Subject: robot arm for laser hardening

We supply processing units to machine builders, who bolt them into their own hardening machines for bearing shells and similar parts. We need a six-axis robot arm with a fibre-fed laser hardening head, about 300 a year. It is a middle-priced product: it is compared with ordinary industrial arms, but poor tracks would lose us customers.

The arm must carry 8 kg, head included, with the centre of mass up to 40 mm in front of the tool face and 50 mm off its axis. Reach is 1,389 mm from the first axis to the wrist centre. The three main axes need at least 115°/s, the wrist axes 150°/s. The first axis must turn 150° each way. With the head fitted, the wrist should roll 160°, bend 120° and turn the tool 300° each way. Positions must repeat within 0.1 mm. The main axes need mechanical stops, and nothing may drop when power fails.

Our plinths have four M16 anchors on a 280 mm square, and leave 400 mm width and 550 mm depth for the fixed base and its sockets. The whole unit may weigh 220 kg and is craned in. The tool face follows ISO 9409-1-50-4-M6. The laser's fibre hangs from above and ends in a water-cooled QBH plug. Our cabinet feeds 200 V servo motors and 24 V brakes; water at 3 bar and shop air are at hand.

There is fume, spatter and oil mist, which must stay out of the drives. Keep at least 120 mm between head and work. An operator must be able to renew whatever part of the optics gets dirty, at the machine and without realigning. Positions must survive a power cut, and after a motor change a mechanic must find zero again with hand tools.

**Design reasoning**

**What 8 kg at full stretch asks of the joints**

1. **Link lengths.** The shoulder stands 170 mm ahead of the waist axis. The upper arm is 560 mm. The wrist centre lies 155 mm above and 640 mm ahead of the elbow, so 170 + 560 + √(155² + 640²) = 1,389 mm.

2. **Load cases.** The wrist centre is 100 mm behind the tool face, so the payload's lever is √(140² + 50²) = 149 mm, and its moment 8 × 9.81 × 0.149 = 11.7 N m. For the arm I estimate 30 kg at 0.28 m from the shoulder, 18 kg at 0.6 m and 11 kg at 1.05 m. With the payload at 1.36 m, the shoulder holds about 410 N m. The elbow carries all but the first of these, each 0.56 m nearer: about 120 N m.

3. **Drives.** All six motors have brakes and multi-turn absolute encoders. Rated output is motor torque × ratio × efficiency, or the reducer's rating if lower.

| Axis | Motor, total ratio | Needs, N m | Rated, N m | Speed, °/s |
|---|---|---|---|---|
| Waist | 1 kW, 130 | acceleration only | 330 | 130 |
| Shoulder | 1.5 kW, 129 | 410 | 650 | 130 |
| Elbow | 750 W, 126 | 120 | 255 | 130 |
| Roll | 200 W, 80 | 11.7 | 35 | 270 |
| Bend | 200 W, 100 | 11.7 | 24 | 170 |
| Flange | 200 W, 50 | 3.9 | 16 | 455 |

At full stretch the waist turns about 55 kg m². 330 / 55 = 6 rad/s², so it reaches full speed in about 0.4 s.

The main axes have cycloidal reducers and the wrist has strain-wave units. Their own bearings carry the links, except at the bend, where a ball bearing supports the second side.

**Keeping the middle of the waist free for cables**

4. **Waist.** A motor on the axis would be simpler, but it would block the cables' way up. I set it 90 mm off centre. An 18-tooth pinion turns a 72-tooth wheel on a hollow 32.54:1 reducer. A fixed steel liner with a 39 mm bore keeps the wires off the gears.

5. **One-sided upper arm.** A fork would have to span the shoulder drum and its motor, about 260 mm. One arm on the reducer's face leaves the motor's side open. It is a hollow iron casting, 66 mm deep with 9 mm walls, and the harness runs inside.

6. **Stops.** Polyurethane buffers meet cast anvils about 1.5° past the range of shoulder and elbow. At the waist, a lug meets a steel block keyed into a slot in the base, less than half a degree past ±170°.

**A wrist without wires across its last two joints**

7. **Motor places.** A motor in the wrist body would save a belt and a gear pair, but its cables would flex across the bend, next to the spatter. Both motors lie in the forearm instead. One belt drives the bend reducer in the left cheek. The other drives a shaft through the right trunnion, then a pair of mitre gears and the flange reducer. The price is that the flange motor must also follow the bend, which the controller corrects.

8. **Roll axis.** The reducer is hollow. A 25 mm aluminium tube turns with the forearm inside its 28 mm bore and carries the wires of the last two motors.

9. **Output screws.** Six M5 on a 27 mm circle hold 6 × 9 kN × 0.15 × 13.5 mm = 109 N m by friction, against the bend's peak of 54 N m.

**Optics that survive spatter**

10. **Lenses.** The fibre's tip stands 100 mm from the collimating lens. The focusing lens has f = 300 mm, which leaves about 135 mm from the lowest screw heads to the focus. With f = 200 mm only 35 mm would remain.

11. **Three defences.** A copper shield comes first, then a cross jet, then a cover glass in a drawer behind two screws. The lenses stay untouched when the glass is changed. Dowels locate the blocks that hold the lenses.

12. **Hoses and fibre.** The fibre hangs from above, so only water and air need a way along the arm. Inside it, a water leak would reach the drives. So three 6 mm hoses run on a boom over the forearm. Each branches into two 4 mm hoses, which reach the head in a 985 mm loop. The loop meets the head near the flange's axis, so it twists rather than winds up. I allow for a 20 N snag at the boom's tip.

**Making 300 a year**

- Base and turret: cast iron. Upper arm: ductile iron. Elbow housing, forearm, wrist body, hood and cast covers: A356-T6, because mass beyond the elbow loads two joints. All are sand cast: 300 a year does not repay die-casting tools. This asks for draft, cored rooms and 2.5 mm of stock on most machined faces.
- Shafts, trunnion and tool flange: C45, turned.
- Waist wheel and pinion: 42CrMo4, hobbed, with induction-hardened teeth and ground bores.
- Head blocks: 6061-T6, milled; most are anodised black.
- Flat covers, motor plates and gaskets: laser-cut.
- Bought: motors, reducers, bearings, belts, mitre gears, optics, QBH socket and fittings.

**Assembly and service**

1. Fit the waist gearing into the turret, lower it on the base and bolt the carrier from below. Add the liner and waist motor.
2. Fit the shoulder reducer and motor, then the upper arm.
3. Build the elbow housing with its reducer, motor and roll drive, and bolt it to the arm.
4. Build the wrist into the forearm on the bench, and bolt the forearm on.
5. Stick on the gaskets, pull in and plug the harness, set the zeros, and close the covers.
6. Mount boom, head, hoses and fibre.

Motors on slotted plates tension the belts. A 5 mm gauge pin through two links finds each zero; the flange takes a bar with two pins. Two lithium cells on a board in the base keep the turn counts, and can be changed one at a time.

**Check against the brief**

- Payload and offsets: met on static torque, with estimated link masses. Motion under full load, and the reducers' bearings, are to be tested.
- Reach: met, 1,389 mm.
- Speeds: met by ratio, at least 130°/s on the main axes (115 asked) and 170°/s at the wrist (150 asked).
- Waist travel: met, ±170° for ±150°.
- Wrist travel with the head on: **missed**. The bare wrist rolls ±180°, bends ±135° and turns ±360°. The head clears the forearm at every flange angle only within ±105° of bend, and clears the boom only while rolled 75° or more away from it. Before release, the tool mount must be longer, to hold the head clear of the forearm at 120°, and slimmer round the flange, where its corners would strike the forearm's cheeks; the boom must end behind the head's sweep. Both lengths have to be worked out, and so has the load on the wrist, as the head's centre of mass moves further out.
- Repeatability of 0.1 mm, and the quality of the hardened tracks: to be tested.
- Stops, and holding at power loss: provided; stop impact and brake holding to be tested. The waist's stop is **too weak** by sum: at full stretch and speed it takes ½ × 55 × 2.27² = 142 J. Over half the buffer's 10 mm that is 28 kN on average, or 28 kN × 26 mm / 3,200 mm³ = 230 MPa in the block's post, and about twice that at the peak, beyond C45's yield. Buffer and post must grow before release, and the turret's cast lug and the other stops be worked out likewise.
- Mass: met by estimate, 184 kg of 220 kg. To be weighed.
- Lifting: two M12 eyes, with the arm folded so that it hangs level. The more loaded eye takes an estimated 163 kg of its 340 kg. To be tested.
- Plinth: met. The anchors fit, and the base is 340 mm wide and about 460 mm deep over its socket, within 400 × 550 mm.
- Tool face, QBH plug, 200 V and 24 V supply: met.
- Water at 3 bar, and sealing against fume and mist: to be tested.
- Distance to the work: met, about 135 mm for 120 mm.
- Renewing the optics: met, by the glass drawer.
- Positions through a power cut: met, by the cells. Even one, of about 2.4 Ah, lasts 2.4 Ah / 0.3 mA = 8,000 hours.
- Zero with hand tools: met, but the bend needs the right cover off, and the flange needs the head's mount off.
- Volume: the processes suit 300 a year. Price: not costed; to be worked out before release.

One more miss: with roll and flange both at their ends, the hoses twist about a third more than they should. A kinked hose would starve the fibre's plug of water, so before release the loop must be at least a third longer, 985 × 4/3 = 1,313 mm, and be tried for reach, twist and snags with the new boom and mount. Until then the controller bars that corner. The model still has the old waist stop, tool mount, boom and 985 mm hose loop.

design.py (build123d, millimetres) builds the pieces and their assembly, and ends with product, the parts list, where each made piece names the folder of its shop programs. Its other words: bodies: what moves as one, the first standing still; joins: how the copies of a body hold; joints: a tree, each at 0 in the pose drawn; couples: gears, screws, belts and cables; order: each copy with the way it comes from, and how far; show: about six seconds of the product at work; stands: false if it is held, hung or bolted down; mounted: what a wall, door or bench holds; yearly: how many are made in a year; spec: the ratings, loads, sizes and flows of such a product; drives: what moves each axis; tools: tool points with their payload; unit: two parts of one bought reducer or screw; harnesses: wires and cables with their ends, holds and runs, cut to length; tolerances: datums, sizes and fits that matter, by piece. Part 1 of 5:

FILE: design.py
"""Six-axis arm of 8 kg payload and 1389 mm reach, with a fibre-fed laser hardening head.

Each link is drawn in its own frame: origin on its axis, X forward, Y to the arm's left, Z up with all axes at zero.
"""
import math
from functools import cache
from typing import NamedTuple

from build123d import *


# ---------------------------------------------------------------- kinds of size


class Cut(NamedTuple):
    """A machined feature. The tool comes from `way`, and works from `start` to `end` along that axis."""
    kind: str  # face, pocket, bore, seat (H7), line_bore, spot, drill, ream, tap, slot, grooves, round_off (all outside an outline)
    way: str
    size: object  # a diameter, or an outline of (u, v, corner radius)
    start: float
    end: float
    at: tuple = ((0, 0),)
    tilt: tuple = (0, 0, 0)  # the sizes hold for the piece turned by these angles


class Turned(NamedTuple):
    """A round piece along Z from z = 0: steps of (diameter, z where the step ends)."""
    outside: list
    inside: list = ()
    lead: tuple = ()  # a cone on the upper end: its small diameter and its length


def polar(radius, angle, about=(0, 0)):
    return about[0] + radius * math.cos(math.radians(angle)), about[1] + radius * math.sin(math.radians(angle))


def circle(diameter, count, first=0, about=(0, 0)):
    return [polar(diameter / 2, first + 360 * k / count, about) for k in range(count)]


def grid(width, height, about=(0, 0)):
    return [(about[0] + i * width / 2, about[1] + j * height / 2) for i, j in ((-1, -1), (1, -1), (1, 1), (-1, 1))]


def box(u0, u1, v0, v1, radius=0):
    return [(u0, v0, radius), (u1, v0, radius), (u1, v1, radius), (u0, v1, radius)]


def rect(width, height, radius=0, about=(0, 0)):
    return [(*p, radius) for p in grid(width, height, about)]


def octagon(width, corner, radius=0):
    a, b = width / 2, width / 2 - corner
    return [(u, v, radius) for u, v in ((-b, -a), (b, -a), (a, -b), (a, b), (b, a), (-b, a), (-a, b), (-a, -b))]


def turned_by(outline, angle, about=(0, 0)):
    """An outline or hole pattern, turned about its origin and then moved."""
    return [(*polar(math.hypot(u, v), math.degrees(math.atan2(v, u)) + angle, about), *rest) for u, v, *rest in outline]


def shrunk(outline, inset):
    """An anticlockwise outline with every side moved inward."""
    sides = [(Vector(b[:2]) - Vector(a[:2])).normalized() for a, b in zip(outline, outline[1:] + outline[:1])]
    moves = [Vector(0, 0, inset).cross(a + b) / (1 + a.dot(b)) for a, b in zip(sides[-1:] + sides, sides)]
    return [(u + move.X, v + move.Y, max(r - inset, min(r, 6))) for (u, v, r), move in zip(outline, moves)]


def egg(v0, r0, v1, r1):
    """Two circles on the v axis, the lower one first, and their tangents."""
    lean = math.asin((r0 - r1) / (v1 - v0))
    a, b = r0 * math.tan(math.pi / 4 + lean / 2), r1 * math.tan(math.pi / 4 - lean / 2)
    return [(-a, v0 - r0, r0), (a, v0 - r0, r0), (b, v1 + r1, r1), (-b, v1 + r1, r1)]


# ---------------------------------------------------------------- axes
SHOULDER_OUT, SHOULDER_UP = 170, 500
UPPER_ARM, ELBOW_UP, FOREARM, FLANGE_OUT = 560, 155, 640, 100
POSE = {"waist": 0, "shoulder": -2, "elbow": 35, "roll": 100, "bend": -105, "flange": 34}
HEAD_TURN = -90  # the head sits a quarter turn from the flange's zero, which shares the travel out to suit its hoses
RANGE = {"waist": (-170, 170), "shoulder": (-85, 120), "elbow": (-160, 80), "roll": (-180, 180), "bend": (-135, 135), "flange": (-360, 360)}
# The laser head clears the forearm at every flange angle while the bend is within 105 degrees, and the boom while it is rolled 75 degrees or more away from it.
SHOULDER, ELBOW, ROLL, WRIST = (SHOULDER_OUT, SHOULDER_UP), (0, UPPER_ARM), (0, ELBOW_UP), (FOREARM, 0)

# ---------------------------------------------------------------- shop sizes
DRAFT, STOCK, LEAD_IN = 1, 2.5, 0.5
PITCH = {3: 0.5, 4: 0.7, 5: 0.8, 6: 1, 8: 1.25, 10: 1.5, 12: 1.75, 16: 2}
TAP_DRILL = {3: 2.5, 4: 3.3, 5: 4.2, 6: 5, 8: 6.8, 10: 8.5, 12: 10.2}
CLEAR = {3: 3.4, 4: 4.5, 5: 5.5, 6: 6.6, 8: 9, 10: 11, 16: 18}
CAP_HEAD = {3: (5.5, 2.5), 4: (7, 3), 5: (8.5, 4), 6: (10, 5), 8: (13, 6), 10: (16, 8), 16: (24, 14)}  # ISO 4762: head, key
RUN_OUT = 2  # pitches of drilled hole under a thread
PRESS, PUSH = -0.02, 0.02  # reamed holes that hold a dowel, and that go over one
PIN_POSITION = 0.03  # position zone of the pin holes in a reducer's seat
# The castings and the boom are too large to tumble: their cut edges are broken 0.3 by hand before the finish, and are drawn square
GASKET_THICK, GASKET = 1, 0.8  # as cut, and squeezed under its cover

# ---------------------------------------------------------------- hard stops and zero marks
OVERRUN = 1.5  # degrees past the range at which a buffer of shoulder or elbow meets its anvil
BUFFER_D, ELBOW_BUFFER_D, BUFFER_HIGH, BUFFER_STUD = 25, 20, 10, 8
ZERO_PIN = 5  # a gauge pin passes from link to link where the axis is at zero; at the flange, a bar with two pins does
WAIST_ZERO_ANGLE, SHOULDER_ZERO = 159, 124
WAIST_ZERO, ROLL_ZERO, BEND_ZERO = [polar(178, WAIST_ZERO_ANGLE)], [(0, 66)], [(44, -11)]

# ---------------------------------------------------------------- base
FOOT, FOOT_THICK, BASE_D, BASE_TOP, BASE_WALL = 340, 22, 332, 226, 11
ANCHORS = grid(280, 280)
DECK_UNDER, DECK_TOP, BOSS_TOP = 113, 133, 138  # the waist reducer's case turns just over the boss
REAR_FACE, REAR_WIDE, REAR_LOW, REAR_HIGH = -250, 170, 40, 196
REAR_MID = (0, (REAR_LOW + REAR_HIGH) / 2)
REAR_ROOM = rect(REAR_WIDE - 28, REAR_HIGH - REAR_LOW - 28, 8, REAR_MID)
LIP_D, LIP_TOP = 317, 237  # it rises into the turret's skirt as a labyrinth
STOP_AT, STOP_SEAT, STOP_KEYED, STOP_SCREWS = (-212, 0), 197, 7, grid(26, 46)  # the block's foot lies in a slot, which takes the blow
STOP_LONG, STOP_WIDE, STOP_FOOT, STOP_POST, STOP_HIGH = 48, 68, 12, 20, 53
BASE_LUG_TOP = 216  # a boss on the rear box, under the turret's rim

# ---------------------------------------------------------------- turret
DISC_R, DISC_UNDER, DISC_TOP, WELL = 185, 230, 258, 255
GEARBOX_UNDER = 187
DRUM_R, DRUM_RIGHT, DRUM_LEFT = 118, -72, 8
WAIST_BAND, LEDGE, LEDGE_FRONT, PEDESTAL_WALL = 316, 386, 191, 12  # the pedestal stands upright to the band, and flares from there to the ledge
PEDESTAL_FOOT = [(56, -106, 6), (127, -106, 8), (178, 0, 186), (127, 106, 60), (70, 138, 4), (56, 138, 4)]
PEDESTAL_TOP = [(56, -109, 6), (LEDGE_FRONT, -109, 8), (208, 0, 150), (156, 92, 60), (70, 138, 4), (56, 138, 4)]
PEDESTAL_CREST = [(-120, LEDGE - 2), (0, LEDGE), (44, LEDGE - 1, 50), (98, 328, 60), (150, 326)]  # seen from the front: it falls away under the shoulder motor
RIGHT_WALL = [(-147, 250, 0), (-140, 332, 12), (-90, 332, 20), (14, 445, 10), (46, 445, 8), (60, 530, 0), (100, 530, 0), (100, 250, 0)]
LEFT_WALL = [(-90, 250, 0), (-86, 322, 20), (28, 444, 10), (74, 444, 8), (78, 250, 0)]
# With the shoulder at -50 and the elbow at 80, the arm hangs level from the two eyes. The stop lugs pass the right one however its ring is turned.
EYES, EYE_SEAT, EYE_BOSS = [(22, -45), (50, 134)], 448, 35
EYE_TAILS = [(10, 38), (1, 50)]  # radius and depth at which each boss runs out on its wall
RIGHT_WALL_Y, LEFT_WALL_Y = (-71, -53), (126, 142)
SIDE_BOX, SIDE_BOX_FACE = [(-66, 264, 10), (48, 264, 10), (78, 312, 10), (10, 380, 10), (-66, 314, 10)], -166
SIDE_ROOM = [(-52, 278, 10), (40, 278, 10), (61, 311, 10), (9, 362, 10), (-52, 308, 10)]
ZERO_PAD, ZERO_PAD_TOP = (SHOULDER_OUT + 8, -32), SHOULDER_UP + SHOULDER_ZERO + 2
# The shoulder's forward anvil, a horn under the drum: its outlines at root and tip, by their y
FRONT_ANVIL = {-58: [(100, 0, 3), (157, 0, 3), (146, 150, 3), (84, 60, 3)], -100: [(129, 0.8, 3), (156, 0.8, 3), (154, 22, 3), (128, 22, 3)]}
CAP, CAP_SEAT, CAP_HIGH = [(-165, -43, 9), (-112, -43, 9), (-112, -7, 9), (-150, 15, 9), (-171, 15, 9)], 286, 48
CAP_SCREWS, CAP_NOTCHES = [(-163, 7), (-119, -36)], [(-167, 11), (-115, -40)]

# ---------------------------------------------------------------- upper arm
HUB_R, TIP_R, ARM_HALF, ARM_WALL = 100, 58, 62, 9
ARM_IN, ARM_OUT, ARM_PARTING = -118, -184, -126
SHOULDER_FACE, ELBOW_FACE = -84, -101  # where the two carriers bear
HUB_FACE, HUB_FLOOR, TIP_FLOOR = -76, -104, -119
ARM_BOSSES = [(x, z) for z in (152, 448) for x in (-40, 40)]
LUG_ANGLE, LUG_HALF, LUG_TIP, LUG_BUFFER = 115, 12, 156, (142, -89)  # the shoulder's rear stop lug, with radius and y of its buffer
FRONT_LUG_ANGLE, FRONT_LUG_ROOT = 70, -104  # the forward stop lug, on top of the hub, carries a like buffer
TIP_LUG_ANGLE, TIP_LUG_HALF, TIP_LUG_BUFFER, TIP_LUG_FACE = 176, 10, (94, -92), -81  # the elbow's stop lug
ELBOW_ZERO = [polar(86.5, TIP_LUG_ANGLE)]

# ---------------------------------------------------------------- elbow housing
BARREL = [(-50, 175, 84), (0, 175, 83), (55, 172, 80), (115, 163, 77), (160, 155, 73)]  # x, height of the centre, radius
BARREL_REAR, BARREL_FRONT, BARREL_WALL, RING_D = -50, 170, 6, 148
HOOD_AT, HOOD_R, HOOD_END_R, HOOD_DEEP = (0, 175), 84, 48, 78
HOOD_ANGLES = (10, 170, 270)
HOOD_SCREWS = [polar(77, angle) for angle in HOOD_ANGLES]
CHEEK_RIGHT, CHEEK_LEFT = -75, 3
ELBOW_PLATE = [(-96, -70, 10), (-66, -88, 20), (50, -88, 10), (88, -42, 30), (94, 40, 40), (134, 90, 10), (134, 150, 0), (-44, 150, 0), (-44, 86, 0), (-72, 84, 14), (-100, 30, 20)]
JUNCTION, JUNCTION_FACE, JUNCTION_ROOM = (50, 138, 94, 206), -126, box(62, 126, 104, 196, 12)
PAD_TOP, PAD_REAR, PAD_FRONT, PAD_HALF = 235, 73, 152, 35  # the accessory pad is sunk into the barrel's slope
PAD_BAR, PAD_BAR_TOP = (50, 70), 252
SMALL_BOSS, SMALL_BOSS_FACE = (36, 199), -80
# The elbow's two anvils are wedges that run out on the cheek's corners, and reach down the whole ring round the reducer
ELBOW_ANVIL, ELBOW_ANVIL_ROOT, ELBOW_ANVIL_FACE = [(80, 0, 3), (103, 0, 7), (103, 21, 20), (62, 54, 4)], -50, -101

# ---------------------------------------------------------------- forearm and wrist
RING_REAR, RING_FRONT, NECK_D = 171.5, 190, 62
FORK_REAR, FORK_R, FORK_ROOT, FORK_GAP = 338, 52, 523, 86
LEFT_FACE, LEFT_COVER, RIGHT_FACE, RIGHT_COVER, COVER_WALL = 63, 88, -52, -75, 4
COVER_SCREWS = [(x, z) for x in (431, 564) for z in (-45, 45)] + [(FOREARM + 45, 0), (FORK_REAR - 45, 0)]
WRIST_WIDE, WRIST_FRONT = 82, 49
WRIST_STEPS = [(45, 0), (44.5, 13), (40.5, 26), (38, 27), (37.5, WRIST_WIDE / 2 + STOCK)]  # radius and y of belt, shoulder and hub
WRIST_NOSE = [(42.5, 0), (42, 17), (21, WRIST_WIDE / 2), (20, WRIST_WIDE / 2 + STOCK)]  # half height and y of its facets
FORK_ZERO, ZERO_BOSS = turned_by(BEND_ZERO, 0, WRIST), 14  # the bend's gauge hole goes through the gasket, and a boss in the right cover closes it
TIE_BAR = (312, 0)  # cast upright behind the bend motor, within reach of both side openings


def fork(inset=0):
    """The forearm and its covers, seen along the wrist's axis."""
    r = FORK_R - inset
    return box(FORK_REAR - r, FOREARM + r, -r, r, r)


# ---------------------------------------------------------------- bought drives
class Motor(NamedTuple):
    """AC servo with brake and encoder. The flange face is z = 0 and the shaft points up."""
    square: float
    length: float
    cap_d: float
    cap: float
    pilot: float
    screw_circle: float
    screw: int
    flange: float
    shaft: float
    reach: float
    key: float
    plugs: tuple
    power_at: float

    def holes(self, angle=0, about=(0, 0)):
        return circle(self.screw_circle, 4, 45 + angle, about)

    def sockets(self):
        """Mouths of the power and the encoder socket; on the small motor they lie flush."""
        proud = 14 * (self.square > 60)
        return (self.square / 2 + proud, 0, -self.power_at), (self.cap_d / 2 + max(proud, 4), 0, -self.length - self.cap / 2)


class Cycloid(NamedTuple):
    """Two-stage cycloidal reducer. The carrier's face is z = 0 and the motor's side is up."""
    carrier_d: float
    case_d: float
    flange_d: float
    flange: tuple
    length: float
    bore: float
    case_holes: list
    case_screw: int
    carrier_holes: list
    cranks: list
    crank_gear_d: float
    gears_at: float
    dowel: list


class StrainWave(NamedTuple):
    """Strain-wave unit with crossed-roller bearing. The output face is z = 0 and the input is up."""
    output_d: float
    front: float
    case_d: float
    flange_d: float
    flange: tuple
    rear_d: float
    length: float
    bore: float
    case_holes: list
    output_holes: list
    output_depth: float
    dowels: list
    roller: float


WAIST_MOTOR = Motor(100, 122, 66, 28, 95, 115, 8, 10, 16, 43, 5, ("M17 6", "M12 8"), 106)
SHOULDER_MOTOR = Motor(130, 130, 86, 38, 110, 145, 8, 12, 22, 45, 6, ("M23 6", "M12 8"), 60)
ELBOW_MOTOR = Motor(80, 115, 56, 30, 70, 90, 5, 8, 19, 35, 6, ("M17 6", "M12 8"), 99)
WRIST_MOTOR = Motor(60, 80, 52, 20, 50, 70, 4, 6, 11, 30, 4, ("Micro-Fit 2x3", "Micro-Fit 2x4"), 64)  # both plugs pass the neck, the roll liner and its bush, for a change of the belt
WAIST_GEAR = Cycloid(150, 182, 222, (32, 54), 60, 48, circle(202, 8, 37.5), 10,
                     [polar(60, a + b) for a in (0, 120, 240) for b in (-20, 0, 20)], circle(116, 3, 60), 42, 62, [polar(60, 300)])
SHOULDER_GEAR = Cycloid(140, 160, 189, (22, 42), 70, 38, circle(174, 16, 11.25), 8,
                        [polar(58, a + b) for a in (90, 210, 330) for b in (-19, 0, 19)], circle(66, 3, 30), 48, 6, [(0, 38)])
ELBOW_GEAR = Cycloid(104, 130, 159, (12, 26), 64, 32, circle(146, 16, 11.25), 6,
                     [polar(39, a + b) for a in (0, 180) for b in (-34, 0, 34)], circle(54, 2, 90), 36, 6, [(25, 0)])
ROLL_GEAR = StrainWave(86, 15, 110, 110, (15, 39), 90, 49, 28, circle(102, 12, 15), circle(76, 8, 22.5), 13, circle(76, 2, 90), 4)
WRIST_GEAR = StrainWave(38, 3, 63, 79, (25, 33), 48, 38, 0, circle(71, 6, 30), circle(27, 6), 10.5, circle(27, 2, 90), 2.5)
RATIO = {"waist": 32.54, "shoulder": 129, "elbow": 126, "roll": 50, "bend": 100, "flange": 50}
SLIP, K5 = 0.04, 0.01  # play of a pilot in its H7 seat; oversize of a shaft in its bearing
END_FLOAT = 0.4  # of the centre gear's upper bearing, and of the roll shaft's bearing
WASHERS = {4: ("Seal washer M4", 7, 4.1, 1), 5: ("Washer M5", 10, 5.3, 1), 10: ("Spring washer M10", 16, 10.5, 1.5)}  # outside, bore, thickness
BEARINGS = {"6811": (55, 72, 9), "6807": (35, 47, 7), "16007": (35, 62, 9), "6901": (12, 24, 6)}

# ---------------------------------------------------------------- gears, belts and shafts
WAIST_MODULE, PINION_TEETH, WHEEL_TEETH, BACKLASH = 2, 18, 72, 0.08
WAIST_MOTOR_ANGLE = 150
WAIST_MOTOR_AT = polar(WAIST_MODULE * (PINION_TEETH + WHEEL_TEETH) / 2, WAIST_MOTOR_ANGLE)
SUN_AT, WHEEL_AT, SUN_BEARING_AT, WAIST_SEAL_AT = 184, 214, 232, 246
WHEEL_HOLES = circle(76, 6)
WHEEL = Turned([(WAIST_MODULE * (WHEEL_TEETH + 2), 14)], [(60, 7), (120, 14)])
PINION = Turned([(WAIST_MODULE * (PINION_TEETH + 2), 18), (30, 32)], [(WAIST_MOTOR.shaft, 32)])
# The liner's mouth stands above the deck's drain, and has the DIN 3760 lead-in that opens the lip of its seal.
WAIST_LINER, LINER_HOLES = Turned([(68, 4), (45 - SLIP, 165)], [(39, 165)], (41.5, 5)), circle(57, 3)
MITRE_MODULE, MITRE_TEETH, MITRE_FACE, MITRE_BACK, MITRE_BORE = 1.5, 20, 7, 30, 10
BELT_PITCH, BELT_WIDE, BELT_BACK, CORD_OUT, GROOVE_D, GROOVE_DEEP = 5, 9, 1.7, 0.57, 3.3, 2.2  # HTD 5M
BELT_TOOTH = 3
SMALL_TEETH, ROLL_TEETH = 20, 32


def pulley_d(teeth):
    return round(teeth * BELT_PITCH / math.pi - 2 * CORD_OUT, 1)


PULLEY_LONG, BELT_AT, ROLL_BELT_AT = 13.5, 17.5, 19  # the belts' near edges, from their motors' flanges
PULLEY = Turned([(15, 0.5), (pulley_d(SMALL_TEETH), 10.5), (36, PULLEY_LONG)], [(WRIST_MOTOR.shaft, PULLEY_LONG)])
ROLL_PULLEY = Turned([(39, 2), (45, 17), (55, 18.5), (pulley_d(ROLL_TEETH), 29)], [(35.08, 29)])
BULKHEAD, ROLL_FACE, ROLL_INPUT = -36, 177, 117
ROLL_PILOT, ROLL_SET_SCREWS = 32, 24  # the wave generator's spigot, H7/h6 in the shaft; the set screws stand clear of the housing's rim
ROLL_SHAFT, ROLL_SHAFT_HOLES = Turned([(56, 5), (38, ROLL_INPUT - BULKHEAD - 7), (35 + K5, 183)], [(ROLL_PILOT, 4), (28, 183)]), circle(47, 4, 45)
ROLL_LINER_D, ROLL_LINER_WALL, ROLL_LINER_LONG, ROLL_LINER_END = 25, 2, 272, 200
TRUNNION_FACE, TRUNNION_HOLES = -32, circle(49, 4, 45)
TRUNNION = Turned([(58 - SLIP, 5), (40, 11), (35 + K5, 20), (33, 21.6), (35 + K5, 23.5)], [(24, 6), (21, 17.5), (24, 23.5)])
MITRE_SHAFT_TIP = -12
MITRE_SHAFT = Turned([(MITRE_BORE - 0.02, 18), (15, 20), (12 + K5, 43.5), (WRIST_MOTOR.shaft - 0.02, 57)])
BEND_FLOOR, BEND_FACE, BEND_SHOULDER, FLANGE_FACE = 24, 30, 38.5, 82
ROLL_MOTOR_AT = (0, ELBOW_UP + 59.2)  # belt 250-5M
BEND_MOTOR_AT, BEND_MOTOR_SEAT = (FOREARM - 275, 0), 52  # belt 650-5M
FLANGE_MOTOR_AT, FLANGE_MOTOR_SEAT = (FOREARM - 162.5, 0), -39  # belt 425-5M
TOOL_FLANGE = Turned([(63 - SLIP, 20)], [(WRIST_GEAR.output_d, 2), (12, 9), (31.5, 20)])  # ISO 9409-1-50-4-M6
TOOL_HOLES, TOOL_DOWEL, TOOL_PIN = circle(50, 4, 45), [(0, 25)], 6  # the flange's pin hole is H7, and the pin is pressed into the tool

# ---------------------------------------------------------------- sheet pieces
PLATE_SCREWS = grid(155, 141, REAR_MID) + [(0, REAR_MID[1] + v) for v in (-70.5, 70.5)]
SOCKET_AT, USER_INLET_AT, AIR_INLET_AT = (42, REAR_MID[1]), (-12, 164), (-48, 164)
BOARD, BOARD_THICK, BOARD_AT, BOARD_GAP = (72, 88), 1.6, (-26, 103), 10
BOARD_HOLES = grid(BOARD[0] - 9, BOARD[1] - 9)
CELL_HOLDERS, HOLDER_PEGS = [(-26, 26.5), (-26, 8)], [(2.75, 6), (49.23, -6)]  # Keystone 2460, for AA cells
SIDE_SCREWS = [(-57, 273), (43, 272), (68, 311), (9, 369), (-58, 310)]
JUNCTION_SCREWS = grid(73, 97, (94, 150))
JUNCTION_GLAND, USER_OUTLET_AT, AIR_OUTLET_AT = (94, 126), (91, 178), (115, 164)
GLAND_TILT, TURRET_GLAND, GLAND_LONG, CONDUIT_D = (-DRAFT, -45, 0), (-210, -134), 18, 31
TURRET_GLAND_SEAT = turned_by([(SIDE_BOX_FACE - STOCK, sum(SIDE_BOX[2][:2]) / math.sqrt(2))], -DRAFT)[0][1]
MOTOR_PLATE = [(-30, -30, 4), (-19, -30, 2), (-19, -44, 5), (19, -44, 5), (19, -30, 2), (30, -30, 4),
               (30, 30, 4), (19, 30, 2), (19, 44, 5), (-19, 44, 5), (-19, 30, 2), (-30, 30, 4)]
MOTOR_PLATE_SLOTS = grid(18, 76)
BRACKET_THICK, BRACKET_HIGH, BRACKET_FOOT, BRACKET_TONGUE, BRACKET_WIDE, BRACKET_AT = 3, 36, 23, 28, (34, 14), (-74, 0)
BRACKET_HOLES, BRACKET_NECK, TURRET_BRACKET_AT = [(15, -10), (15, 10)], (-20, -10), (0, 378)
POST_AT, POST_LONG, BOOM_FROM, BOOM_LONG = (130, -10), 104, 88, 466
PAD_HOLES = grid(30, 33, (POST_AT[0] - 3, POST_AT[1]))
POST_CORES, BOOM_CORE = [(-10, 0), (10, 0)], 3.8  # the post is 20 x 40 profile, with two screws at each end
FOOT_PLATE, CORNER, CORNER_WALL, CORNER_HOLE = 5, 20, 3, 13


class Sheet(NamedTuple):
    """A flat piece on z = 0: what the laser cuts out of it, and what is drilled after."""
    thick: float
    outline: list
    openings: list
    cuts: list = ()


CONNECTOR_PLATE = Sheet(4, rect(REAR_WIDE, REAR_HIGH - REAR_LOW, 10, REAR_MID),
                        [(CLEAR[5], PLATE_SCREWS), (rect(35, 86, 2), [SOCKET_AT]), (16.2, [USER_INLET_AT]), (12.2, [AIR_INLET_AT])],
                        [Cut("tap", "-Z", 4, 0, 5.5, grid(32, 103, SOCKET_AT)), Cut("tap", "+Z", 3, 4, -1.5, turned_by(BOARD_HOLES, 0, BOARD_AT))])
SIDE_COVER = Sheet(2, SIDE_BOX, [(CLEAR[4], SIDE_SCREWS)])
JUNCTION_COVER = Sheet(4, box(51, 137, 95, 205, 8), [(CLEAR[4], JUNCTION_SCREWS), (30, [JUNCTION_GLAND]), (16.2, [USER_OUTLET_AT]), (12.2, [AIR_OUTLET_AT])],
                       [Cut("tap", "+Z", 4, 4, -1.5, grid(37, 37, JUNCTION_GLAND))])
MOTOR_SLIDE = Sheet(4, MOTOR_PLATE, [(rect(8.5, 4.5, 2.25), MOTOR_PLATE_SLOTS), (WRIST_MOTOR.pilot + 0.3, [(0, 0)])], [Cut("tap", "-Z", 4, 0, 5.5, WRIST_MOTOR.holes())])
POST_FOOT = Sheet(FOOT_PLATE, rect(48, 48, 5, (POST_AT[0] - 3, POST_AT[1])), [(CLEAR[5], PAD_HOLES), (CLEAR[5], turned_by(POST_CORES, 0, POST_AT))])
PLATE_GASKET = Sheet(GASKET_THICK, CONNECTOR_PLATE.outline, [(CLEAR[5], PLATE_SCREWS), (REAR_ROOM, [(0, 0)])])
SIDE_GASKET = Sheet(GASKET_THICK, SIDE_BOX, [(CLEAR[4], SIDE_SCREWS), (SIDE_ROOM, [(0, 0)])])
JUNCTION_GASKET = Sheet(GASKET_THICK, JUNCTION_COVER.outline, [(CLEAR[4], JUNCTION_SCREWS), (JUNCTION_ROOM, [(0, 0)])])
HOOD_GASKET = Sheet(GASKET_THICK, 2 * HOOD_R - 1, [(CLEAR[4], HOOD_SCREWS), (144, [(0, 0)])])
COVER_GASKET = Sheet(GASKET_THICK, fork(1), [(CLEAR[4], COVER_SCREWS), (ZERO_PIN + 1, FORK_ZERO), (fork(12), [(0, 0)])])

# ---------------------------------------------------------------- laser head, in the flange's frame: X out of the flange, Z up the beam
BEAM = (156, 0)
MOUNT_REAR, RAIL_REAR, RAIL_FRONT, HEAD_REAR = 66, 108, 118, 134
COLLIMATOR_TOP, FOCUS_TOP, FOCUS_LOW, WINDOW_LOW, JET_TOP, JET_LOW, SHIELD_TOP = 44, -80, -160, -180, -199, -221, -244
HEAD_FRONT, COOLER_FACE, COOLER_CHANNEL = 32, 190, [(183, 0)]
QBH_SEAT, QBH_FLANGE, QBH_HIGH, QBH_BORE, QBH_DEEP = COLLIMATOR_TOP + 6, 3, 62, 15.5, 30  # QBH fibre socket
BAYONET_AT, BAYONET_TURN, CONTACT_RINGS, PLUG_PORTS, PLUG_PORT_OUT = 8, 45, (16, 22), [(-4.5, 9), (4.5, 9)], 17
COLLIMATOR_FOCUS, LENS_THICK = 100, 6
LENS_SEAT = QBH_SEAT + QBH_HIGH - QBH_DEEP - COLLIMATOR_FOCUS - LENS_THICK / 2  # the fibre's tip lies in the lens's focus
RECEIVER_AT = LENS_SEAT + LENS_THICK + 1.6
GLASS_D, GLASS_SEAT, DRAWER_WIDE, DRAWER_FLOOR, DRAWER_FRONT = 25, FOCUS_LOW - 3.6, 29, FOCUS_LOW - 6, 3
DRAWER_SCREWS = [(BEAM[0] + u, -173) for u in (-9, 9)]
SLIT_WIDE, SLIT_GAP, LIP_SCREWS = 28, 0.15, [(BEAM[0] + u, 28.3) for u in (-9, 9)]  # the slit is wider than the glass and tighter than its feed
SADDLE_DOWELS, FOOT_DOWELS, WINDOW_DOWELS = circle(34, 2, 0, (0, -46)), circle(54, 2, 0, BEAM), circle(41, 2, 0, (BEAM[0], -6))
SUPPLY_HOSE, HEAD_HOSE = 6, 4
SADDLE_HOLES, SADDLE_SCREWS = grid(34, 20, (0, -46)), grid(70, 20, (0, -46))
FOOT_SCREWS, COOLER_SCREWS, COOLER_PORTS = grid(54, 28, BEAM), grid(33, 76, (0, -10)), [(0, 24), (0, -41)]
JACKET_AT = (BEAM[0], -124)
JACKET_SCREWS, JACKET_PORTS = grid(54, 54, JACKET_AT), [(BEAM[0] + u, JACKET_AT[1]) for u in (-13, 13)]
RODS, ROD_D, ROD_LONG = [(BEAM[0] + u, 24) for u in (-19, 19)], 6, 78
WINDOW_SCREWS = [(BEAM[0] + u, v) for u in (-20, 20) for v in (-24, 12)]
RECEIVER_HOLES, MOUNT_SCREWS = circle(37, 4, 45), grid(31, 62, (87, 0))
RECEIVER = Turned([(30 - SLIP, COLLIMATOR_TOP - RECEIVER_AT), (44, QBH_SEAT - RECEIVER_AT)], [(24, QBH_SEAT - RECEIVER_AT)])  # it holds the lens down, and centres the QBH socket
JET_LIP = Sheet(2, box(130, 182, 16.5, HEAD_FRONT, 0.5), [(ROD_D + 0.4, RODS), (CLEAR[3], LIP_SCREWS)])
MOUNT_LID = Sheet(2, box(64, RAIL_REAR, -38, 38, 2), [(CLEAR[3], MOUNT_SCREWS)])
SHIELD = Sheet(3, rect(54, 64, 4, BEAM), [(24, [BEAM]), (CLEAR[3], RODS)])
BLOCKS = {"stop block": ((-STOP_LONG / 2, 0.05 - STOP_WIDE / 2, 0), (STOP_LONG / 2, STOP_WIDE / 2 - 0.05, STOP_HIGH)),
          "tool mount": ((MOUNT_REAR, -40, -38), (RAIL_REAR, 40, 38)), "tool rail": ((RAIL_REAR, -45, -95), (RAIL_FRONT, 45, 112)),
          "head saddle": ((RAIL_FRONT, -42, -64), (HEAD_REAR, 42, -28)), "collimator": ((124, -22, FOCUS_TOP), (188, 22, COLLIMATOR_TOP)),
          "cooler": ((178, -21, -60), (COOLER_FACE, 21, 38)), "focus block": ((124, -32, FOCUS_LOW), (188, HEAD_FRONT, FOCUS_TOP)),
          "window holder": ((130, -32, WINDOW_LOW), (182, HEAD_FRONT, FOCUS_LOW)),
          "glass drawer": ((BEAM[0] - DRAWER_WIDE / 2 + 0.1, -16, WINDOW_LOW + 1), (BEAM[0] + DRAWER_WIDE / 2 - 0.1, HEAD_FRONT + DRAWER_FRONT, FOCUS_LOW - 0.1)),
          "cross jet": ((130, 16.5, JET_LOW), (182, HEAD_FRONT, JET_TOP))}

# ---------------------------------------------------------------- machined features
BASE_CUTS = {
    "drains": Cut("drill", "-Z", CLEAR[8], DECK_UNDER, DECK_TOP, circle(230, 4, 45)),
    "foot": Cut("face", "-Z", rect(FOOT + 4, FOOT + 4), -STOCK, 0),
    "anchors": Cut("drill", "-Z", CLEAR[16], 0, FOOT_THICK, ANCHORS),
    "deck": Cut("bore", "-Z", 170, DECK_UNDER - STOCK, DECK_UNDER),
    "liner bore": Cut("bore", "-Z", 44.4, DECK_UNDER, DECK_TOP + STOCK),
    "liner seal": Cut("bore", "-Z", 48.2, DECK_UNDER, DECK_UNDER + 2.6),
    "carrier": Cut("drill", "-Z", CLEAR[10], DECK_UNDER, DECK_TOP + 1, WAIST_GEAR.carrier_holes),
    "liner": Cut("tap", "-Z", 4, DECK_UNDER, DECK_UNDER + 10, LINER_HOLES),
    "bracket": Cut("tap", "-Z", 5, DECK_UNDER, DECK_UNDER + 12, turned_by(BRACKET_HOLES, 0, BRACKET_AT)),
    "earth": Cut("tap", "-Z", 5, DECK_UNDER, DECK_UNDER + 13, [polar(62, 60)]),
    "boss": Cut("bore", "+Z", WAIST_GEAR.case_d + 4, BOSS_TOP + STOCK, BOSS_TOP),
    "reducer seat": Cut("seat", "+Z", WAIST_GEAR.carrier_d, BOSS_TOP, DECK_TOP),
    "liner seat": Cut("line_bore", "+Z", 45, DECK_TOP, DECK_UNDER - 1),
    "dowel": Cut("ream", "+Z", 8 + PRESS, DECK_TOP, DECK_TOP - 10, WAIST_GEAR.dowel),
    "zero": Cut("ream", "+Z", ZERO_PIN, BASE_LUG_TOP, BASE_LUG_TOP - 12, WAIST_ZERO),
    "stop slot": Cut("pocket", "+Z", rect(72, STOP_WIDE, 11), STOP_SEAT + STOP_KEYED, STOP_SEAT, [STOP_AT]),
    "stop": Cut("tap", "+Z", 10, STOP_SEAT, STOP_SEAT - 19, turned_by(STOP_SCREWS, 0, STOP_AT)),
    "anchor seats": Cut("spot", "+Z", 32, FOOT_THICK, FOOT_THICK - 2, ANCHORS),
    "rear": Cut("face", "-X", rect(REAR_WIDE + 2, REAR_HIGH - REAR_LOW + 2), REAR_FACE - STOCK, REAR_FACE, [REAR_MID]),
    "plate": Cut("tap", "-X", 5, REAR_FACE, REAR_FACE + 11, PLATE_SCREWS),
}
CASE_SEAT = SHOULDER_FACE + SHOULDER_GEAR.flange[1]
TURRET_CUTS = {
    "gearbox": Cut("face", "-Z", 242, GEARBOX_UNDER - STOCK, GEARBOX_UNDER),
    "waist seat": Cut("seat", "-Z", WAIST_GEAR.case_d, GEARBOX_UNDER, 205),
    "bearing seat": Cut("seat", "-Z", 72, SUN_BEARING_AT, SUN_BEARING_AT + 9 + END_FLOAT),
    "bearing relief": Cut("bore", "-Z", 67, SUN_BEARING_AT + 9 + END_FLOAT, SUN_BEARING_AT + 10.5),
    "seal seat": Cut("seat", "-Z", 62, SUN_BEARING_AT + 10.5, WAIST_SEAL_AT + 8),
    "waist case": Cut("tap", "-Z", 10, GEARBOX_UNDER, GEARBOX_UNDER + 21, WAIST_GEAR.case_holes),
    "waist zero": Cut("ream", "-Z", ZERO_PIN, DISC_UNDER, DISC_UNDER + 17, WAIST_ZERO),
    "well": Cut("pocket", "+Z", turned_by(rect(104, 104, 11), WAIST_MOTOR_ANGLE), DISC_TOP + 3, WELL, [WAIST_MOTOR_AT]),
    "waist pilot": Cut("seat", "+Z", WAIST_MOTOR.pilot, WELL, WELL - 4, [WAIST_MOTOR_AT]),
    "waist motor": Cut("tap", "+Z", 8, WELL, WELL - 17, WAIST_MOTOR.holes(WAIST_MOTOR_ANGLE, WAIST_MOTOR_AT)),
    "waist grease": Cut("tap", "+Z", 8, DISC_TOP, SUN_BEARING_AT - 3, [polar(52, 80), polar(52, 215)]),
    "eye seats": Cut("spot", "+Z", EYE_BOSS + 1, EYE_SEAT + STOCK, EYE_SEAT, EYES),
    "eyes": Cut("tap", "+Z", 12, EYE_SEAT, EYE_SEAT - 24, EYES),
    "cap seat": Cut("pocket", "+Z", box(-176, -107, -47, 19, 8), CAP_SEAT + STOCK, CAP_SEAT),
    "cap": Cut("tap", "+Z", 4, CAP_SEAT, CAP_SEAT - 11, CAP_SCREWS),
    "zero pad": Cut("pocket", "+Z", rect(46, 80, 11), ZERO_PAD_TOP + STOCK, ZERO_PAD_TOP, [ZERO_PAD]),
    "zero slot": Cut("pocket", "+Z", rect(ZERO_PIN, 76, 2.4), ZERO_PAD_TOP, SHOULDER_UP + SHOULDER_ZERO - ZERO_PIN / 2, [(SHOULDER_OUT, ZERO_PAD[1])]),
    "gauge clamp": Cut("tap", "+Z", 8, ZERO_PAD_TOP, ZERO_PAD_TOP - 12, [(SHOULDER_OUT + 14, -28)]),
    "flange room": Cut("bore", "-Y", 194, DRUM_RIGHT, CASE_SEAT, [SHOULDER]),
    "shoulder seat": Cut("seat", "-Y", SHOULDER_GEAR.case_d, CASE_SEAT, -13, [SHOULDER]),
    "shoulder pilot": Cut("seat", "-Y", SHOULDER_MOTOR.pilot, -13, DRUM_LEFT + STOCK + 0.5, [SHOULDER]),
    "shoulder case": Cut("tap", "-Y", 8, CASE_SEAT, CASE_SEAT + 18, turned_by(SHOULDER_GEAR.case_holes, 0, SHOULDER)),
    "box": Cut("pocket", "-Y", box(-74, 86, 261, 388, 11), SIDE_BOX_FACE - STOCK, SIDE_BOX_FACE),
    "cover": Cut("tap", "-Y", 4, SIDE_BOX_FACE, SIDE_BOX_FACE + 10, SIDE_SCREWS),
    "motor face": Cut("pocket", "+Y", rect(136, 136, 11), DRUM_LEFT + STOCK, DRUM_LEFT, [SHOULDER]),
    "shoulder motor": Cut("tap", "+Y", 8, DRUM_LEFT, DRUM_LEFT - 15, SHOULDER_MOTOR.holes(0, SHOULDER)),
    "grease": Cut("tap", "+Y", 8, DRUM_LEFT + STOCK, -16, circle(149, 2, 90, SHOULDER)),
    "deck drain": Cut("drill", "+Y", CLEAR[8], LEFT_WALL_Y[1] + 6, LEFT_WALL_Y[0] - 6, [(20, DISC_TOP + 4)]),
    "bracket": Cut("tap", "-Y", 5, RIGHT_WALL_Y[0], RIGHT_WALL_Y[1] + 2, turned_by(BRACKET_HOLES, 90, TURRET_BRACKET_AT)),
    "gland bore": Cut("drill", "+Z", 25, TURRET_GLAND_SEAT, 258, [TURRET_GLAND], GLAND_TILT),
    "gland": Cut("tap", "+Z", 4, TURRET_GLAND_SEAT, TURRET_GLAND_SEAT - 8, grid(37, 37, TURRET_GLAND), GLAND_TILT),
}
ARM_CLAMPS = (160, 440)
CLAMP_SCREWS = [(x, z) for z in ARM_CLAMPS for x in (-22, 22)]
UPPER_ARM_CUTS = {
    "case room": Cut("bore", "+Y", SHOULDER_GEAR.case_d + 4, HUB_FACE, -79.5),
    "shoulder seat": Cut("seat", "+Y", SHOULDER_GEAR.carrier_d, -79.5, SHOULDER_FACE),
    "elbow seat": Cut("seat", "+Y", ELBOW_GEAR.carrier_d, ELBOW_FACE + 3.5, ELBOW_FACE, [ELBOW]),
    "shoulder": Cut("drill", "+Y", CLEAR[10], SHOULDER_FACE, HUB_FLOOR - 3, SHOULDER_GEAR.carrier_holes),
    "elbow": Cut("drill", "+Y", CLEAR[10], ELBOW_FACE, TIP_FLOOR - 3, turned_by(ELBOW_GEAR.carrier_holes, 0, ELBOW)),
    "shoulder dowel": Cut("ream", "+Y", 8 + PRESS, SHOULDER_FACE, SHOULDER_FACE - 10, SHOULDER_GEAR.dowel),
    "elbow dowel": Cut("ream", "+Y", 8 + PRESS, ELBOW_FACE, ELBOW_FACE - 10, turned_by(ELBOW_GEAR.dowel, 0, ELBOW)),
    "shoulder zero": Cut("ream", "+Y", ZERO_PIN, HUB_FACE, -90, [(0, SHOULDER_ZERO)]),
    "elbow zero": Cut("ream", "+Y", ZERO_PIN, TIP_LUG_FACE, ARM_PARTING - 1, turned_by(ELBOW_ZERO, 0, ELBOW)),
    "clamp seats": Cut("spot", "+Y", 10, ARM_IN, ARM_IN - 2, CLAMP_SCREWS),
    "clamps": Cut("drill", "+Y", CLEAR[5], ARM_IN, ARM_IN - ARM_WALL - 1, CLAMP_SCREWS),
    "drains": Cut("drill", "+Y", CLEAR[8], HUB_FACE, TIP_FLOOR - 8, [(-52, 56), (52, 56), (0, 496)]),
    "hub floor": Cut("bore", "-Y", 138, HUB_FLOOR - STOCK, HUB_FLOOR),
    "tip floor": Cut("bore", "-Y", 96, TIP_FLOOR - STOCK, TIP_FLOOR, [ELBOW]),
    "grease outlet": Cut("tap", "-Y", 8, HUB_FLOOR, SHOULDER_FACE - 1),
}


def buffer_tap(angle, side, half, at, about=(0, 0)):
    """The hole for a buffer's stud in a lug of the upper arm: in its clockwise flank (side -1) or in the other (1)."""
    (u, v), = turned_by([about], -angle)
    return Cut("tap", "+Z" if side > 0 else "-Z", 6, v + side * half, v + side * (half - BUFFER_STUD - 2), [(u + at[0], at[1])], (0, angle, 0))


SHOULDER_BUFFERS = [buffer_tap(LUG_ANGLE, 1, LUG_HALF, LUG_BUFFER), buffer_tap(FRONT_LUG_ANGLE, -1, LUG_HALF, LUG_BUFFER)]
ELBOW_BUFFERS = [buffer_tap(TIP_LUG_ANGLE, side, TIP_LUG_HALF, TIP_LUG_BUFFER, ELBOW) for side in (-1, 1)]
UPPER_ARM_CUTS |= {f"buffer {k}": cut for k, cut in enumerate(SHOULDER_BUFFERS + ELBOW_BUFFERS, 1)}
HOOD_GROMMET, MOTOR_GROMMET = (-52, 170), (10, 165)
ELBOW_CUTS = {
    "cheek": Cut("bore", "-Y", 164, CHEEK_RIGHT - STOCK, CHEEK_RIGHT),
    "elbow seat": Cut("seat", "-Y", ELBOW_GEAR.case_d, CHEEK_RIGHT, -49),
    "motor pilot": Cut("seat", "-Y", ELBOW_MOTOR.pilot, -13, CHEEK_LEFT + STOCK + 0.5),
    "elbow case": Cut("tap", "-Y", 6, CHEEK_RIGHT, CHEEK_RIGHT + 18, ELBOW_GEAR.case_holes),
    "elbow zero": Cut("ream", "-Y", ZERO_PIN, CHEEK_RIGHT - STOCK, CHEEK_RIGHT + 8, ELBOW_ZERO),
    "box": Cut("face", "-Y", box(*JUNCTION), JUNCTION_FACE - STOCK, JUNCTION_FACE),
    "cover": Cut("tap", "-Y", 4, JUNCTION_FACE, JUNCTION_FACE + 11, JUNCTION_SCREWS),
    "motor face": Cut("pocket", "+Y", rect(88, 88, 11), CHEEK_LEFT + STOCK, CHEEK_LEFT),
    "motor": Cut("tap", "+Y", 5, CHEEK_LEFT, CHEEK_LEFT - 10, ELBOW_MOTOR.holes()),
    "grease": Cut("tap", "+Y", 8, CHEEK_LEFT + STOCK, -16, [(-64, -40), (62, 30)]),
    "grommet seat": Cut("spot", "+Y", 22, 84, 79.5, [MOTOR_GROMMET]),
    "motor grommet": Cut("drill", "+Y", 16, 79.5, 70, [MOTOR_GROMMET]),
    "rear": Cut("bore", "-X", 2 * HOOD_R + 2, BARREL_REAR - STOCK, BARREL_REAR, [HOOD_AT]),
    "bulkhead": Cut("bore", "-X", 136, BARREL_REAR, BULKHEAD, [HOOD_AT]),
    "slide room": Cut("pocket", "-X", [(-46, -30, 7), (46, -30, 7), (46, 22, 7), (32, 33, 7), (-32, 33, 7), (-46, 22, 7)], BARREL_REAR, BULKHEAD, [ROLL_MOTOR_AT]),
    "motor window": Cut("pocket", "-X", rect(63, 63, 8), BULKHEAD, BULKHEAD + 14, [ROLL_MOTOR_AT]),
    "bearing seat": Cut("seat", "-X", 47, BULKHEAD, BULKHEAD + 7 + END_FLOAT, [ROLL]),
    "shaft bore": Cut("bore", "-X", 43, BULKHEAD + 7 + END_FLOAT, BULKHEAD + 14, [ROLL]),
    "hood grommet": Cut("drill", "-X", 20, BULKHEAD, BULKHEAD + 14, [HOOD_GROMMET]),
    "slide": Cut("tap", "-X", 4, BULKHEAD, BULKHEAD + 14, turned_by(MOTOR_PLATE_SLOTS, 90, ROLL_MOTOR_AT)),
    "hood": Cut("tap", "-X", 4, BARREL_REAR, BARREL_REAR + 11, turned_by(HOOD_SCREWS, 0, HOOD_AT)),
    "front": Cut("face", "+X", RING_D + 4, BARREL_FRONT + STOCK, BARREL_FRONT, [ROLL]),
    "roll seat": Cut("seat", "+X", ROLL_GEAR.flange_d, BARREL_FRONT, ROLL_FACE - ROLL_GEAR.flange[1], [ROLL]),
    "roll bore": Cut("bore", "+X", 92, ROLL_FACE - ROLL_GEAR.flange[1], 116, [ROLL]),
    "roll zero": Cut("ream", "+X", ZERO_PIN, BARREL_FRONT, BARREL_FRONT - 8, turned_by(ROLL_ZERO, 0, ROLL)),
    "oval": Cut("pocket", "+X", box(-118, -80, 182, 196, 6.5), 141, 138),
    "roll case": Cut("tap", "+X", 4, ROLL_FACE - ROLL_GEAR.flange[1], 125.5, turned_by(ROLL_GEAR.case_holes, 0, ROLL)),
    "pad": Cut("pocket", "+Z", box(PAD_REAR, PAD_FRONT + 12, -52, 52, 11), PAD_BAR_TOP + 2, PAD_TOP),
    "bar": Cut("tap", "+Z", 5, PAD_BAR_TOP + 2, PAD_BAR_TOP - 5, [(sum(PAD_BAR) / 2, y) for y in (-27, 27)]),
    "post screw room": Cut("spot", "+Z", 10, PAD_TOP, PAD_TOP - 6, turned_by(POST_CORES, 0, POST_AT)),
    "post": Cut("tap", "+Z", 5, PAD_TOP, PAD_TOP - 12, PAD_HOLES),
    "accessory": Cut("tap", "+X", 8, 47.5, 36, [(-63, 122)], (0, -38.7, 0)),
}
COVER_GRIP = 7
HOOD_CUTS = {
    "rim": Cut("face", "-Z", 2 * HOOD_R + 2, -STOCK, 0),
    "screws": Cut("drill", "-Z", CLEAR[4], 0, COVER_GRIP + 1, HOOD_SCREWS),
    **{f"notch at {angle}": Cut("pocket", "+Z", turned_by(rect(22, 11, 5.5), angle), 34, COVER_GRIP, [polar(82.5, angle)]) for angle in HOOD_ANGLES},
}
CAP_CUTS = {"rim": Cut("face", "-Z", box(-173, -110, -45, 17), -STOCK, 0), "screws": Cut("drill", "-Z", CLEAR[4], 0, COVER_GRIP + 1, CAP_SCREWS)}


def cover_cuts(face, top):
    out, ways = math.copysign(1, top), ("-Y", "+Y") if top > 0 else ("+Y", "-Y")
    return {"rim": Cut("face", ways[0], fork(-1), face - out * STOCK, face),
            "screws": Cut("drill", ways[0], CLEAR[4], face, face + out * (COVER_GRIP + 1), COVER_SCREWS),
            "side notches": Cut("pocket", ways[1], rect(9, 20, 4.5), top, face + out * COVER_GRIP, [(x, math.copysign(50.5, z)) for x, z in COVER_SCREWS[:4]]),
            "end notches": Cut("pocket", ways[1], rect(20, 9, 4.5), top, face + out * COVER_GRIP, [(FOREARM + 50.5, 0), (FORK_REAR - 50.5, 0)])}


BEND_SEAT = BEND_FACE + WRIST_GEAR.flange[0]
FOREARM_CUTS = {
    "right": Cut("face", "-Y", fork(-3), RIGHT_FACE - STOCK, RIGHT_FACE),
    "flange slide room": Cut("pocket", "-Y", rect(70, 92, 11), RIGHT_FACE, FLANGE_MOTOR_SEAT, [FLANGE_MOTOR_AT]),
    "bearing bore": Cut("bore", "-Y", 61.4, RIGHT_FACE, -42, [WRIST]),
    "flange slide": Cut("tap", "-Y", 4, FLANGE_MOTOR_SEAT, FLANGE_MOTOR_SEAT + 12, turned_by(MOTOR_PLATE_SLOTS, 0, FLANGE_MOTOR_AT)),
    "right cover": Cut("tap", "-Y", 4, RIGHT_FACE, RIGHT_FACE + 11, COVER_SCREWS),
    "bend zero": Cut("ream", "-Y", ZERO_PIN, RIGHT_FACE, -FORK_GAP / 2, FORK_ZERO),
    "left": Cut("face", "+Y", fork(-3), LEFT_FACE + STOCK, LEFT_FACE),
    "bend slide room": Cut("pocket", "+Y", rect(70, 92, 11), LEFT_FACE, BEND_MOTOR_SEAT, [BEND_MOTOR_AT]),
    "flange room": Cut("bore", "+Y", WRIST_GEAR.flange_d + 1, LEFT_FACE, BEND_SEAT, [WRIST]),
    "reducer seat": Cut("seat", "+Y", WRIST_GEAR.case_d, BEND_SEAT, 42, [WRIST]),
    "bearing seat": Cut("line_bore", "+Y", 62, -42, RIGHT_FACE - 1, [WRIST]),
    "bend case": Cut("tap", "+Y", 4, BEND_SEAT, 41, turned_by(WRIST_GEAR.case_holes, 0, WRIST)),
    "bend slide": Cut("tap", "+Y", 4, BEND_MOTOR_SEAT, BEND_MOTOR_SEAT - 12, turned_by(MOTOR_PLATE_SLOTS, 0, BEND_MOTOR_AT)),
    "left cover": Cut("tap", "+Y", 4, LEFT_FACE, LEFT_FACE - 11, COVER_SCREWS),
    "ring": Cut("face", "-X", RING_D + 2, RING_REAR - STOCK, RING_REAR),
    "pilot": Cut("seat", "-X", ROLL_GEAR.output_d, RING_REAR, ROLL_FACE),
    "liner seat": Cut("seat", "-X", ROLL_LINER_D + SLIP, ROLL_FACE, ROLL_LINER_END),
    "cable bore": Cut("drill", "-X", ROLL_LINER_D - 2 * ROLL_LINER_WALL, ROLL_LINER_END, ROLL_LINER_END + 8),
    "ring screws": Cut("drill", "-X", CLEAR[5], ROLL_FACE, RING_FRONT + 1, ROLL_GEAR.output_holes),
    "dowels": Cut("ream", "-X", 4 + PRESS, ROLL_FACE, ROLL_FACE + 5, ROLL_GEAR.dowels),
    "roll zero": Cut("ream", "-X", ZERO_PIN, RING_REAR, RING_FRONT, ROLL_ZERO),
}

WRIST_CUTS = {
    "left": Cut("face", "+Y", box(-40, 54, -40, 40), WRIST_WIDE / 2 + STOCK, WRIST_WIDE / 2),
    "case room": Cut("bore", "+Y", 66, 41, BEND_FACE + 2),
    "bend pilot": Cut("seat", "+Y", WRIST_GEAR.output_d, BEND_FACE + 2, BEND_FACE),
    "bend screws": Cut("drill", "+Y", CLEAR[5], BEND_FACE, BEND_FLOOR - 1, WRIST_GEAR.output_holes),
    "dowels": Cut("ream", "+Y", 4 + PRESS, BEND_FACE, BEND_FLOOR, WRIST_GEAR.dowels),
    "right": Cut("face", "-Y", box(-40, 54, -40, 40), -WRIST_WIDE / 2 - STOCK, -WRIST_WIDE / 2),
    "trunnion seat": Cut("seat", "-Y", 58, -41, TRUNNION_FACE),
    "gear room": Cut("bore", "-Y", 38, TRUNNION_FACE, BEND_FLOOR),
    "trunnion": Cut("tap", "-Y", 4, TRUNNION_FACE, TRUNNION_FACE + 8.5, TRUNNION_HOLES),
    "bend zero": Cut("ream", "-Y", ZERO_PIN, -41, -35, BEND_ZERO),
    "nose": Cut("face", "+X", rect(90, 90), WRIST_FRONT + STOCK, WRIST_FRONT),
    "flange pilot": Cut("seat", "+X", WRIST_GEAR.rear_d, WRIST_FRONT, 43),
    "gear way": Cut("bore", "+X", 35, 43, 4),
    "flange case": Cut("tap", "+X", 4, WRIST_FRONT, WRIST_FRONT - 10, WRIST_GEAR.case_holes),
    "grease": Cut("tap", "-Z", 5, -WRIST_STEPS[0][0], -16, [(0, 7)]),
    "flange zero": Cut("ream", "+Z", ZERO_PIN, WRIST_NOSE[0][0], 35, [(33, 0)]),
}
STOP_CUTS = {"flanks": Cut("pocket", "+Z", rect(STOP_LONG + 24, 36, 11), STOP_HIGH, STOP_FOOT, circle(STOP_POST + 36, 2, 90)),
             "screws": Cut("drill", "+Z", CLEAR[10], STOP_FOOT, 0, STOP_SCREWS), "buffers": Cut("tap", "+Y", 6, STOP_POST / 2, -STOP_POST / 2 - 2, [(6, 38)])}
WHEEL_CUTS = {"screws": Cut("drill", "-Z", CLEAR[5], 0, 8, WHEEL_HOLES)}
PINION_CUTS = {"set screw": Cut("tap", "+X", 4, 15, 7, [(0, 25)])}
PULLEY_CUTS = {"set screw": Cut("tap", "+X", 4, 15.5, 4, [(0, 5.5)])}
ROLL_PULLEY_CUTS = {way: Cut("tap", way, 4, 25, 14, [(0, ROLL_SET_SCREWS)]) for way in ("+X", "+Y")}
LINER_CUTS = {"screws": Cut("drill", "-Z", CLEAR[4], 0, 4.5, LINER_HOLES)}
ROLL_SHAFT_CUTS = {"screws": Cut("drill", "-Z", CLEAR[4], 0, 5.5, ROLL_SHAFT_HOLES),
                   **{way: Cut("pocket", way, rect(24, 8, 4), 17.5, 16.8, [(0, ROLL_INPUT - BULKHEAD + ROLL_SET_SCREWS)]) for way in ("+X", "+Y")}}
TRUNNION_CUTS = {"screws": Cut("drill", "-Z", CLEAR[4], 0, 5.5, TRUNNION_HOLES)}
GEAR_KEY, PULLEY_KEY = (3, 12, 10), (4, 10, 50.5)  # DIN 6885 A: width, length, middle along the shaft
MITRE_SHAFT_CUTS = {"gear key": Cut("slot", "+X", rect(*GEAR_KEY[:2], 1.5), 5, 3.2, [(0, GEAR_KEY[2])]),
                    "pulley key": Cut("slot", "+X", rect(*PULLEY_KEY[:2], 2), 5.5, 3.1, [(0, PULLEY_KEY[2])])}
TOOL_FLANGE_CUTS = {**{f"head {k}": Cut("bore", "+Z", 9.5, 20, 9, [at]) for k, at in enumerate(WRIST_GEAR.output_holes, 1)},
                    "screws": Cut("drill", "+Z", CLEAR[5], 9, 1.5, WRIST_GEAR.output_holes),
                    "tool": Cut("tap", "+Z", 6, 20, 6, TOOL_HOLES), "dowel": Cut("ream", "+Z", TOOL_PIN, 20, -1, TOOL_DOWEL),
                    "reducer dowels": Cut("ream", "-Z", 4 + PRESS, 2, 9, WRIST_GEAR.dowels), "zero": Cut("ream", "-X", ZERO_PIN, -31.5, -26, [(0, 5)])}
MOUNT_CUTS = {"room": Cut("bore", "-X", 66, MOUNT_REAR, 94), "pilot": Cut("seat", "-X", 63, 94, FLANGE_OUT),
              "screws": Cut("drill", "-X", CLEAR[6], FLANGE_OUT, RAIL_REAR, TOOL_HOLES), "dowel": Cut("ream", "-X", TOOL_PIN + PRESS, FLANGE_OUT, RAIL_REAR, TOOL_DOWEL),
              "sight hole": Cut("drill", "+Y", 16, 40, 28, [(80, 0)]), "lid": Cut("tap", "+Y", 3, 40, 32.5, MOUNT_SCREWS)}
RAIL_CUTS = {"screws": Cut("drill", "+X", CLEAR[6], RAIL_FRONT, RAIL_REAR, TOOL_HOLES), "dowel": Cut("ream", "+X", 6.03, RAIL_FRONT, RAIL_REAR, TOOL_DOWEL),
             "saddle": Cut("tap", "+X", 5, RAIL_FRONT, RAIL_REAR - 1.6, [(y, z) for y in (-35, 35) for z in range(-76, 105, 20)]),
             "saddle dowels": Cut("ream", "+X", 4 + PUSH, RAIL_FRONT, RAIL_REAR, SADDLE_DOWELS)}
SADDLE_CUTS = {"rail screws": Cut("drill", "-X", CLEAR[5], RAIL_FRONT, HEAD_REAR, SADDLE_SCREWS), "heads": Cut("spot", "-X", 8, RAIL_FRONT, HEAD_REAR - 8, SADDLE_HOLES),
               "head screws": Cut("drill", "-X", CLEAR[4], RAIL_FRONT, HEAD_REAR, SADDLE_HOLES), "dowels": Cut("ream", "-X", 4 + PRESS, RAIL_FRONT, HEAD_REAR, SADDLE_DOWELS)}
COLLIMATOR_CUTS = {
    "beam": Cut("drill", "+Z", 25, COLLIMATOR_TOP, FOCUS_TOP, [BEAM]), "lens seat": Cut("seat", "+Z", 30, COLLIMATOR_TOP, LENS_SEAT, [BEAM]),
    "receiver": Cut("tap", "+Z", 3, COLLIMATOR_TOP, COLLIMATOR_TOP - 8.5, turned_by(RECEIVER_HOLES, 0, BEAM)),
    "foot": Cut("drill", "-Z", CLEAR[4], FOCUS_TOP, FOCUS_TOP + 9, FOOT_SCREWS), "foot dowels": Cut("ream", "-Z", 4 + PUSH, FOCUS_TOP, FOCUS_TOP + 9, FOOT_DOWELS),
    "accessory": Cut("tap", "+Y", 3, 22, 15, [(140, 2), (140, -66)]),
    "rear": Cut("pocket", "-X", box(-36, 36, FOCUS_TOP + 8, 58, 11), 124, HEAD_REAR), "saddle": Cut("tap", "-X", 4, HEAD_REAR, HEAD_REAR + 10, SADDLE_HOLES),
    "saddle dowels": Cut("ream", "-X", 4 + PUSH, HEAD_REAR, HEAD_REAR + 7, SADDLE_DOWELS),
    "front": Cut("pocket", "+X", box(-36, 36, FOCUS_TOP + 8, 58, 11), 188, 178), "cooler": Cut("tap", "+X", 3, 178, 170.5, COOLER_SCREWS)}
COOLER_CUTS = {"upper channel": Cut("drill", "+Z", 5, 38, -12, COOLER_CHANNEL), "upper plug": Cut("tap", "+Z", 6, 38, 31.5, COOLER_CHANNEL),
               "lower channel": Cut("drill", "-Z", 5, -60, -10, COOLER_CHANNEL), "lower plug": Cut("tap", "-Z", 6, -60, -53.5, COOLER_CHANNEL),
               "screws": Cut("drill", "+X", CLEAR[3], COOLER_FACE, 178, COOLER_SCREWS), "ports": Cut("tap", "+X", 5, COOLER_FACE, 183, COOLER_PORTS)}
FOCUS_CUTS = {
    "aperture": Cut("drill", "+Z", GLASS_D - 5, FOCUS_TOP, FOCUS_LOW, [BEAM]), "beam": Cut("spot", "+Z", 25, FOCUS_TOP, FOCUS_LOW + 10, [BEAM]),
    "dowels": Cut("ream", "+Z", 4 + PRESS, FOCUS_TOP, FOCUS_TOP - 5, FOOT_DOWELS), "lens seat": Cut("seat", "+Z", 30, FOCUS_TOP, FOCUS_TOP - 7.6, [BEAM]),
    "foot": Cut("tap", "+Z", 4, FOCUS_TOP, FOCUS_TOP - 10, FOOT_SCREWS), "window": Cut("tap", "-Z", 4, FOCUS_LOW, FOCUS_LOW + 10, WINDOW_SCREWS),
    "window dowels": Cut("ream", "-Z", 4 + PRESS, FOCUS_LOW, FOCUS_LOW + 5, WINDOW_DOWELS),
    "ring seat": Cut("bore", "+Y", 48, HEAD_FRONT, HEAD_FRONT - 1.6, [JACKET_AT]), "water room": Cut("bore", "+Y", 40, HEAD_FRONT - 1.6, 20, [JACKET_AT]),
    "jacket": Cut("tap", "+Y", 4, HEAD_FRONT, HEAD_FRONT - 8, JACKET_SCREWS), "purge": Cut("tap", "+X", 5, 188, 166, [(3, -153)]),
    "purge outlet": Cut("drill", "-X", 3, 124, 146, [(0, -144)])}
JACKET = [(124, -157, 3), (188, -157, 3), (188, -91, 3), (124, -91, 3), (124, -100, 8), (112, -126, 40), (124, -152, 8)]
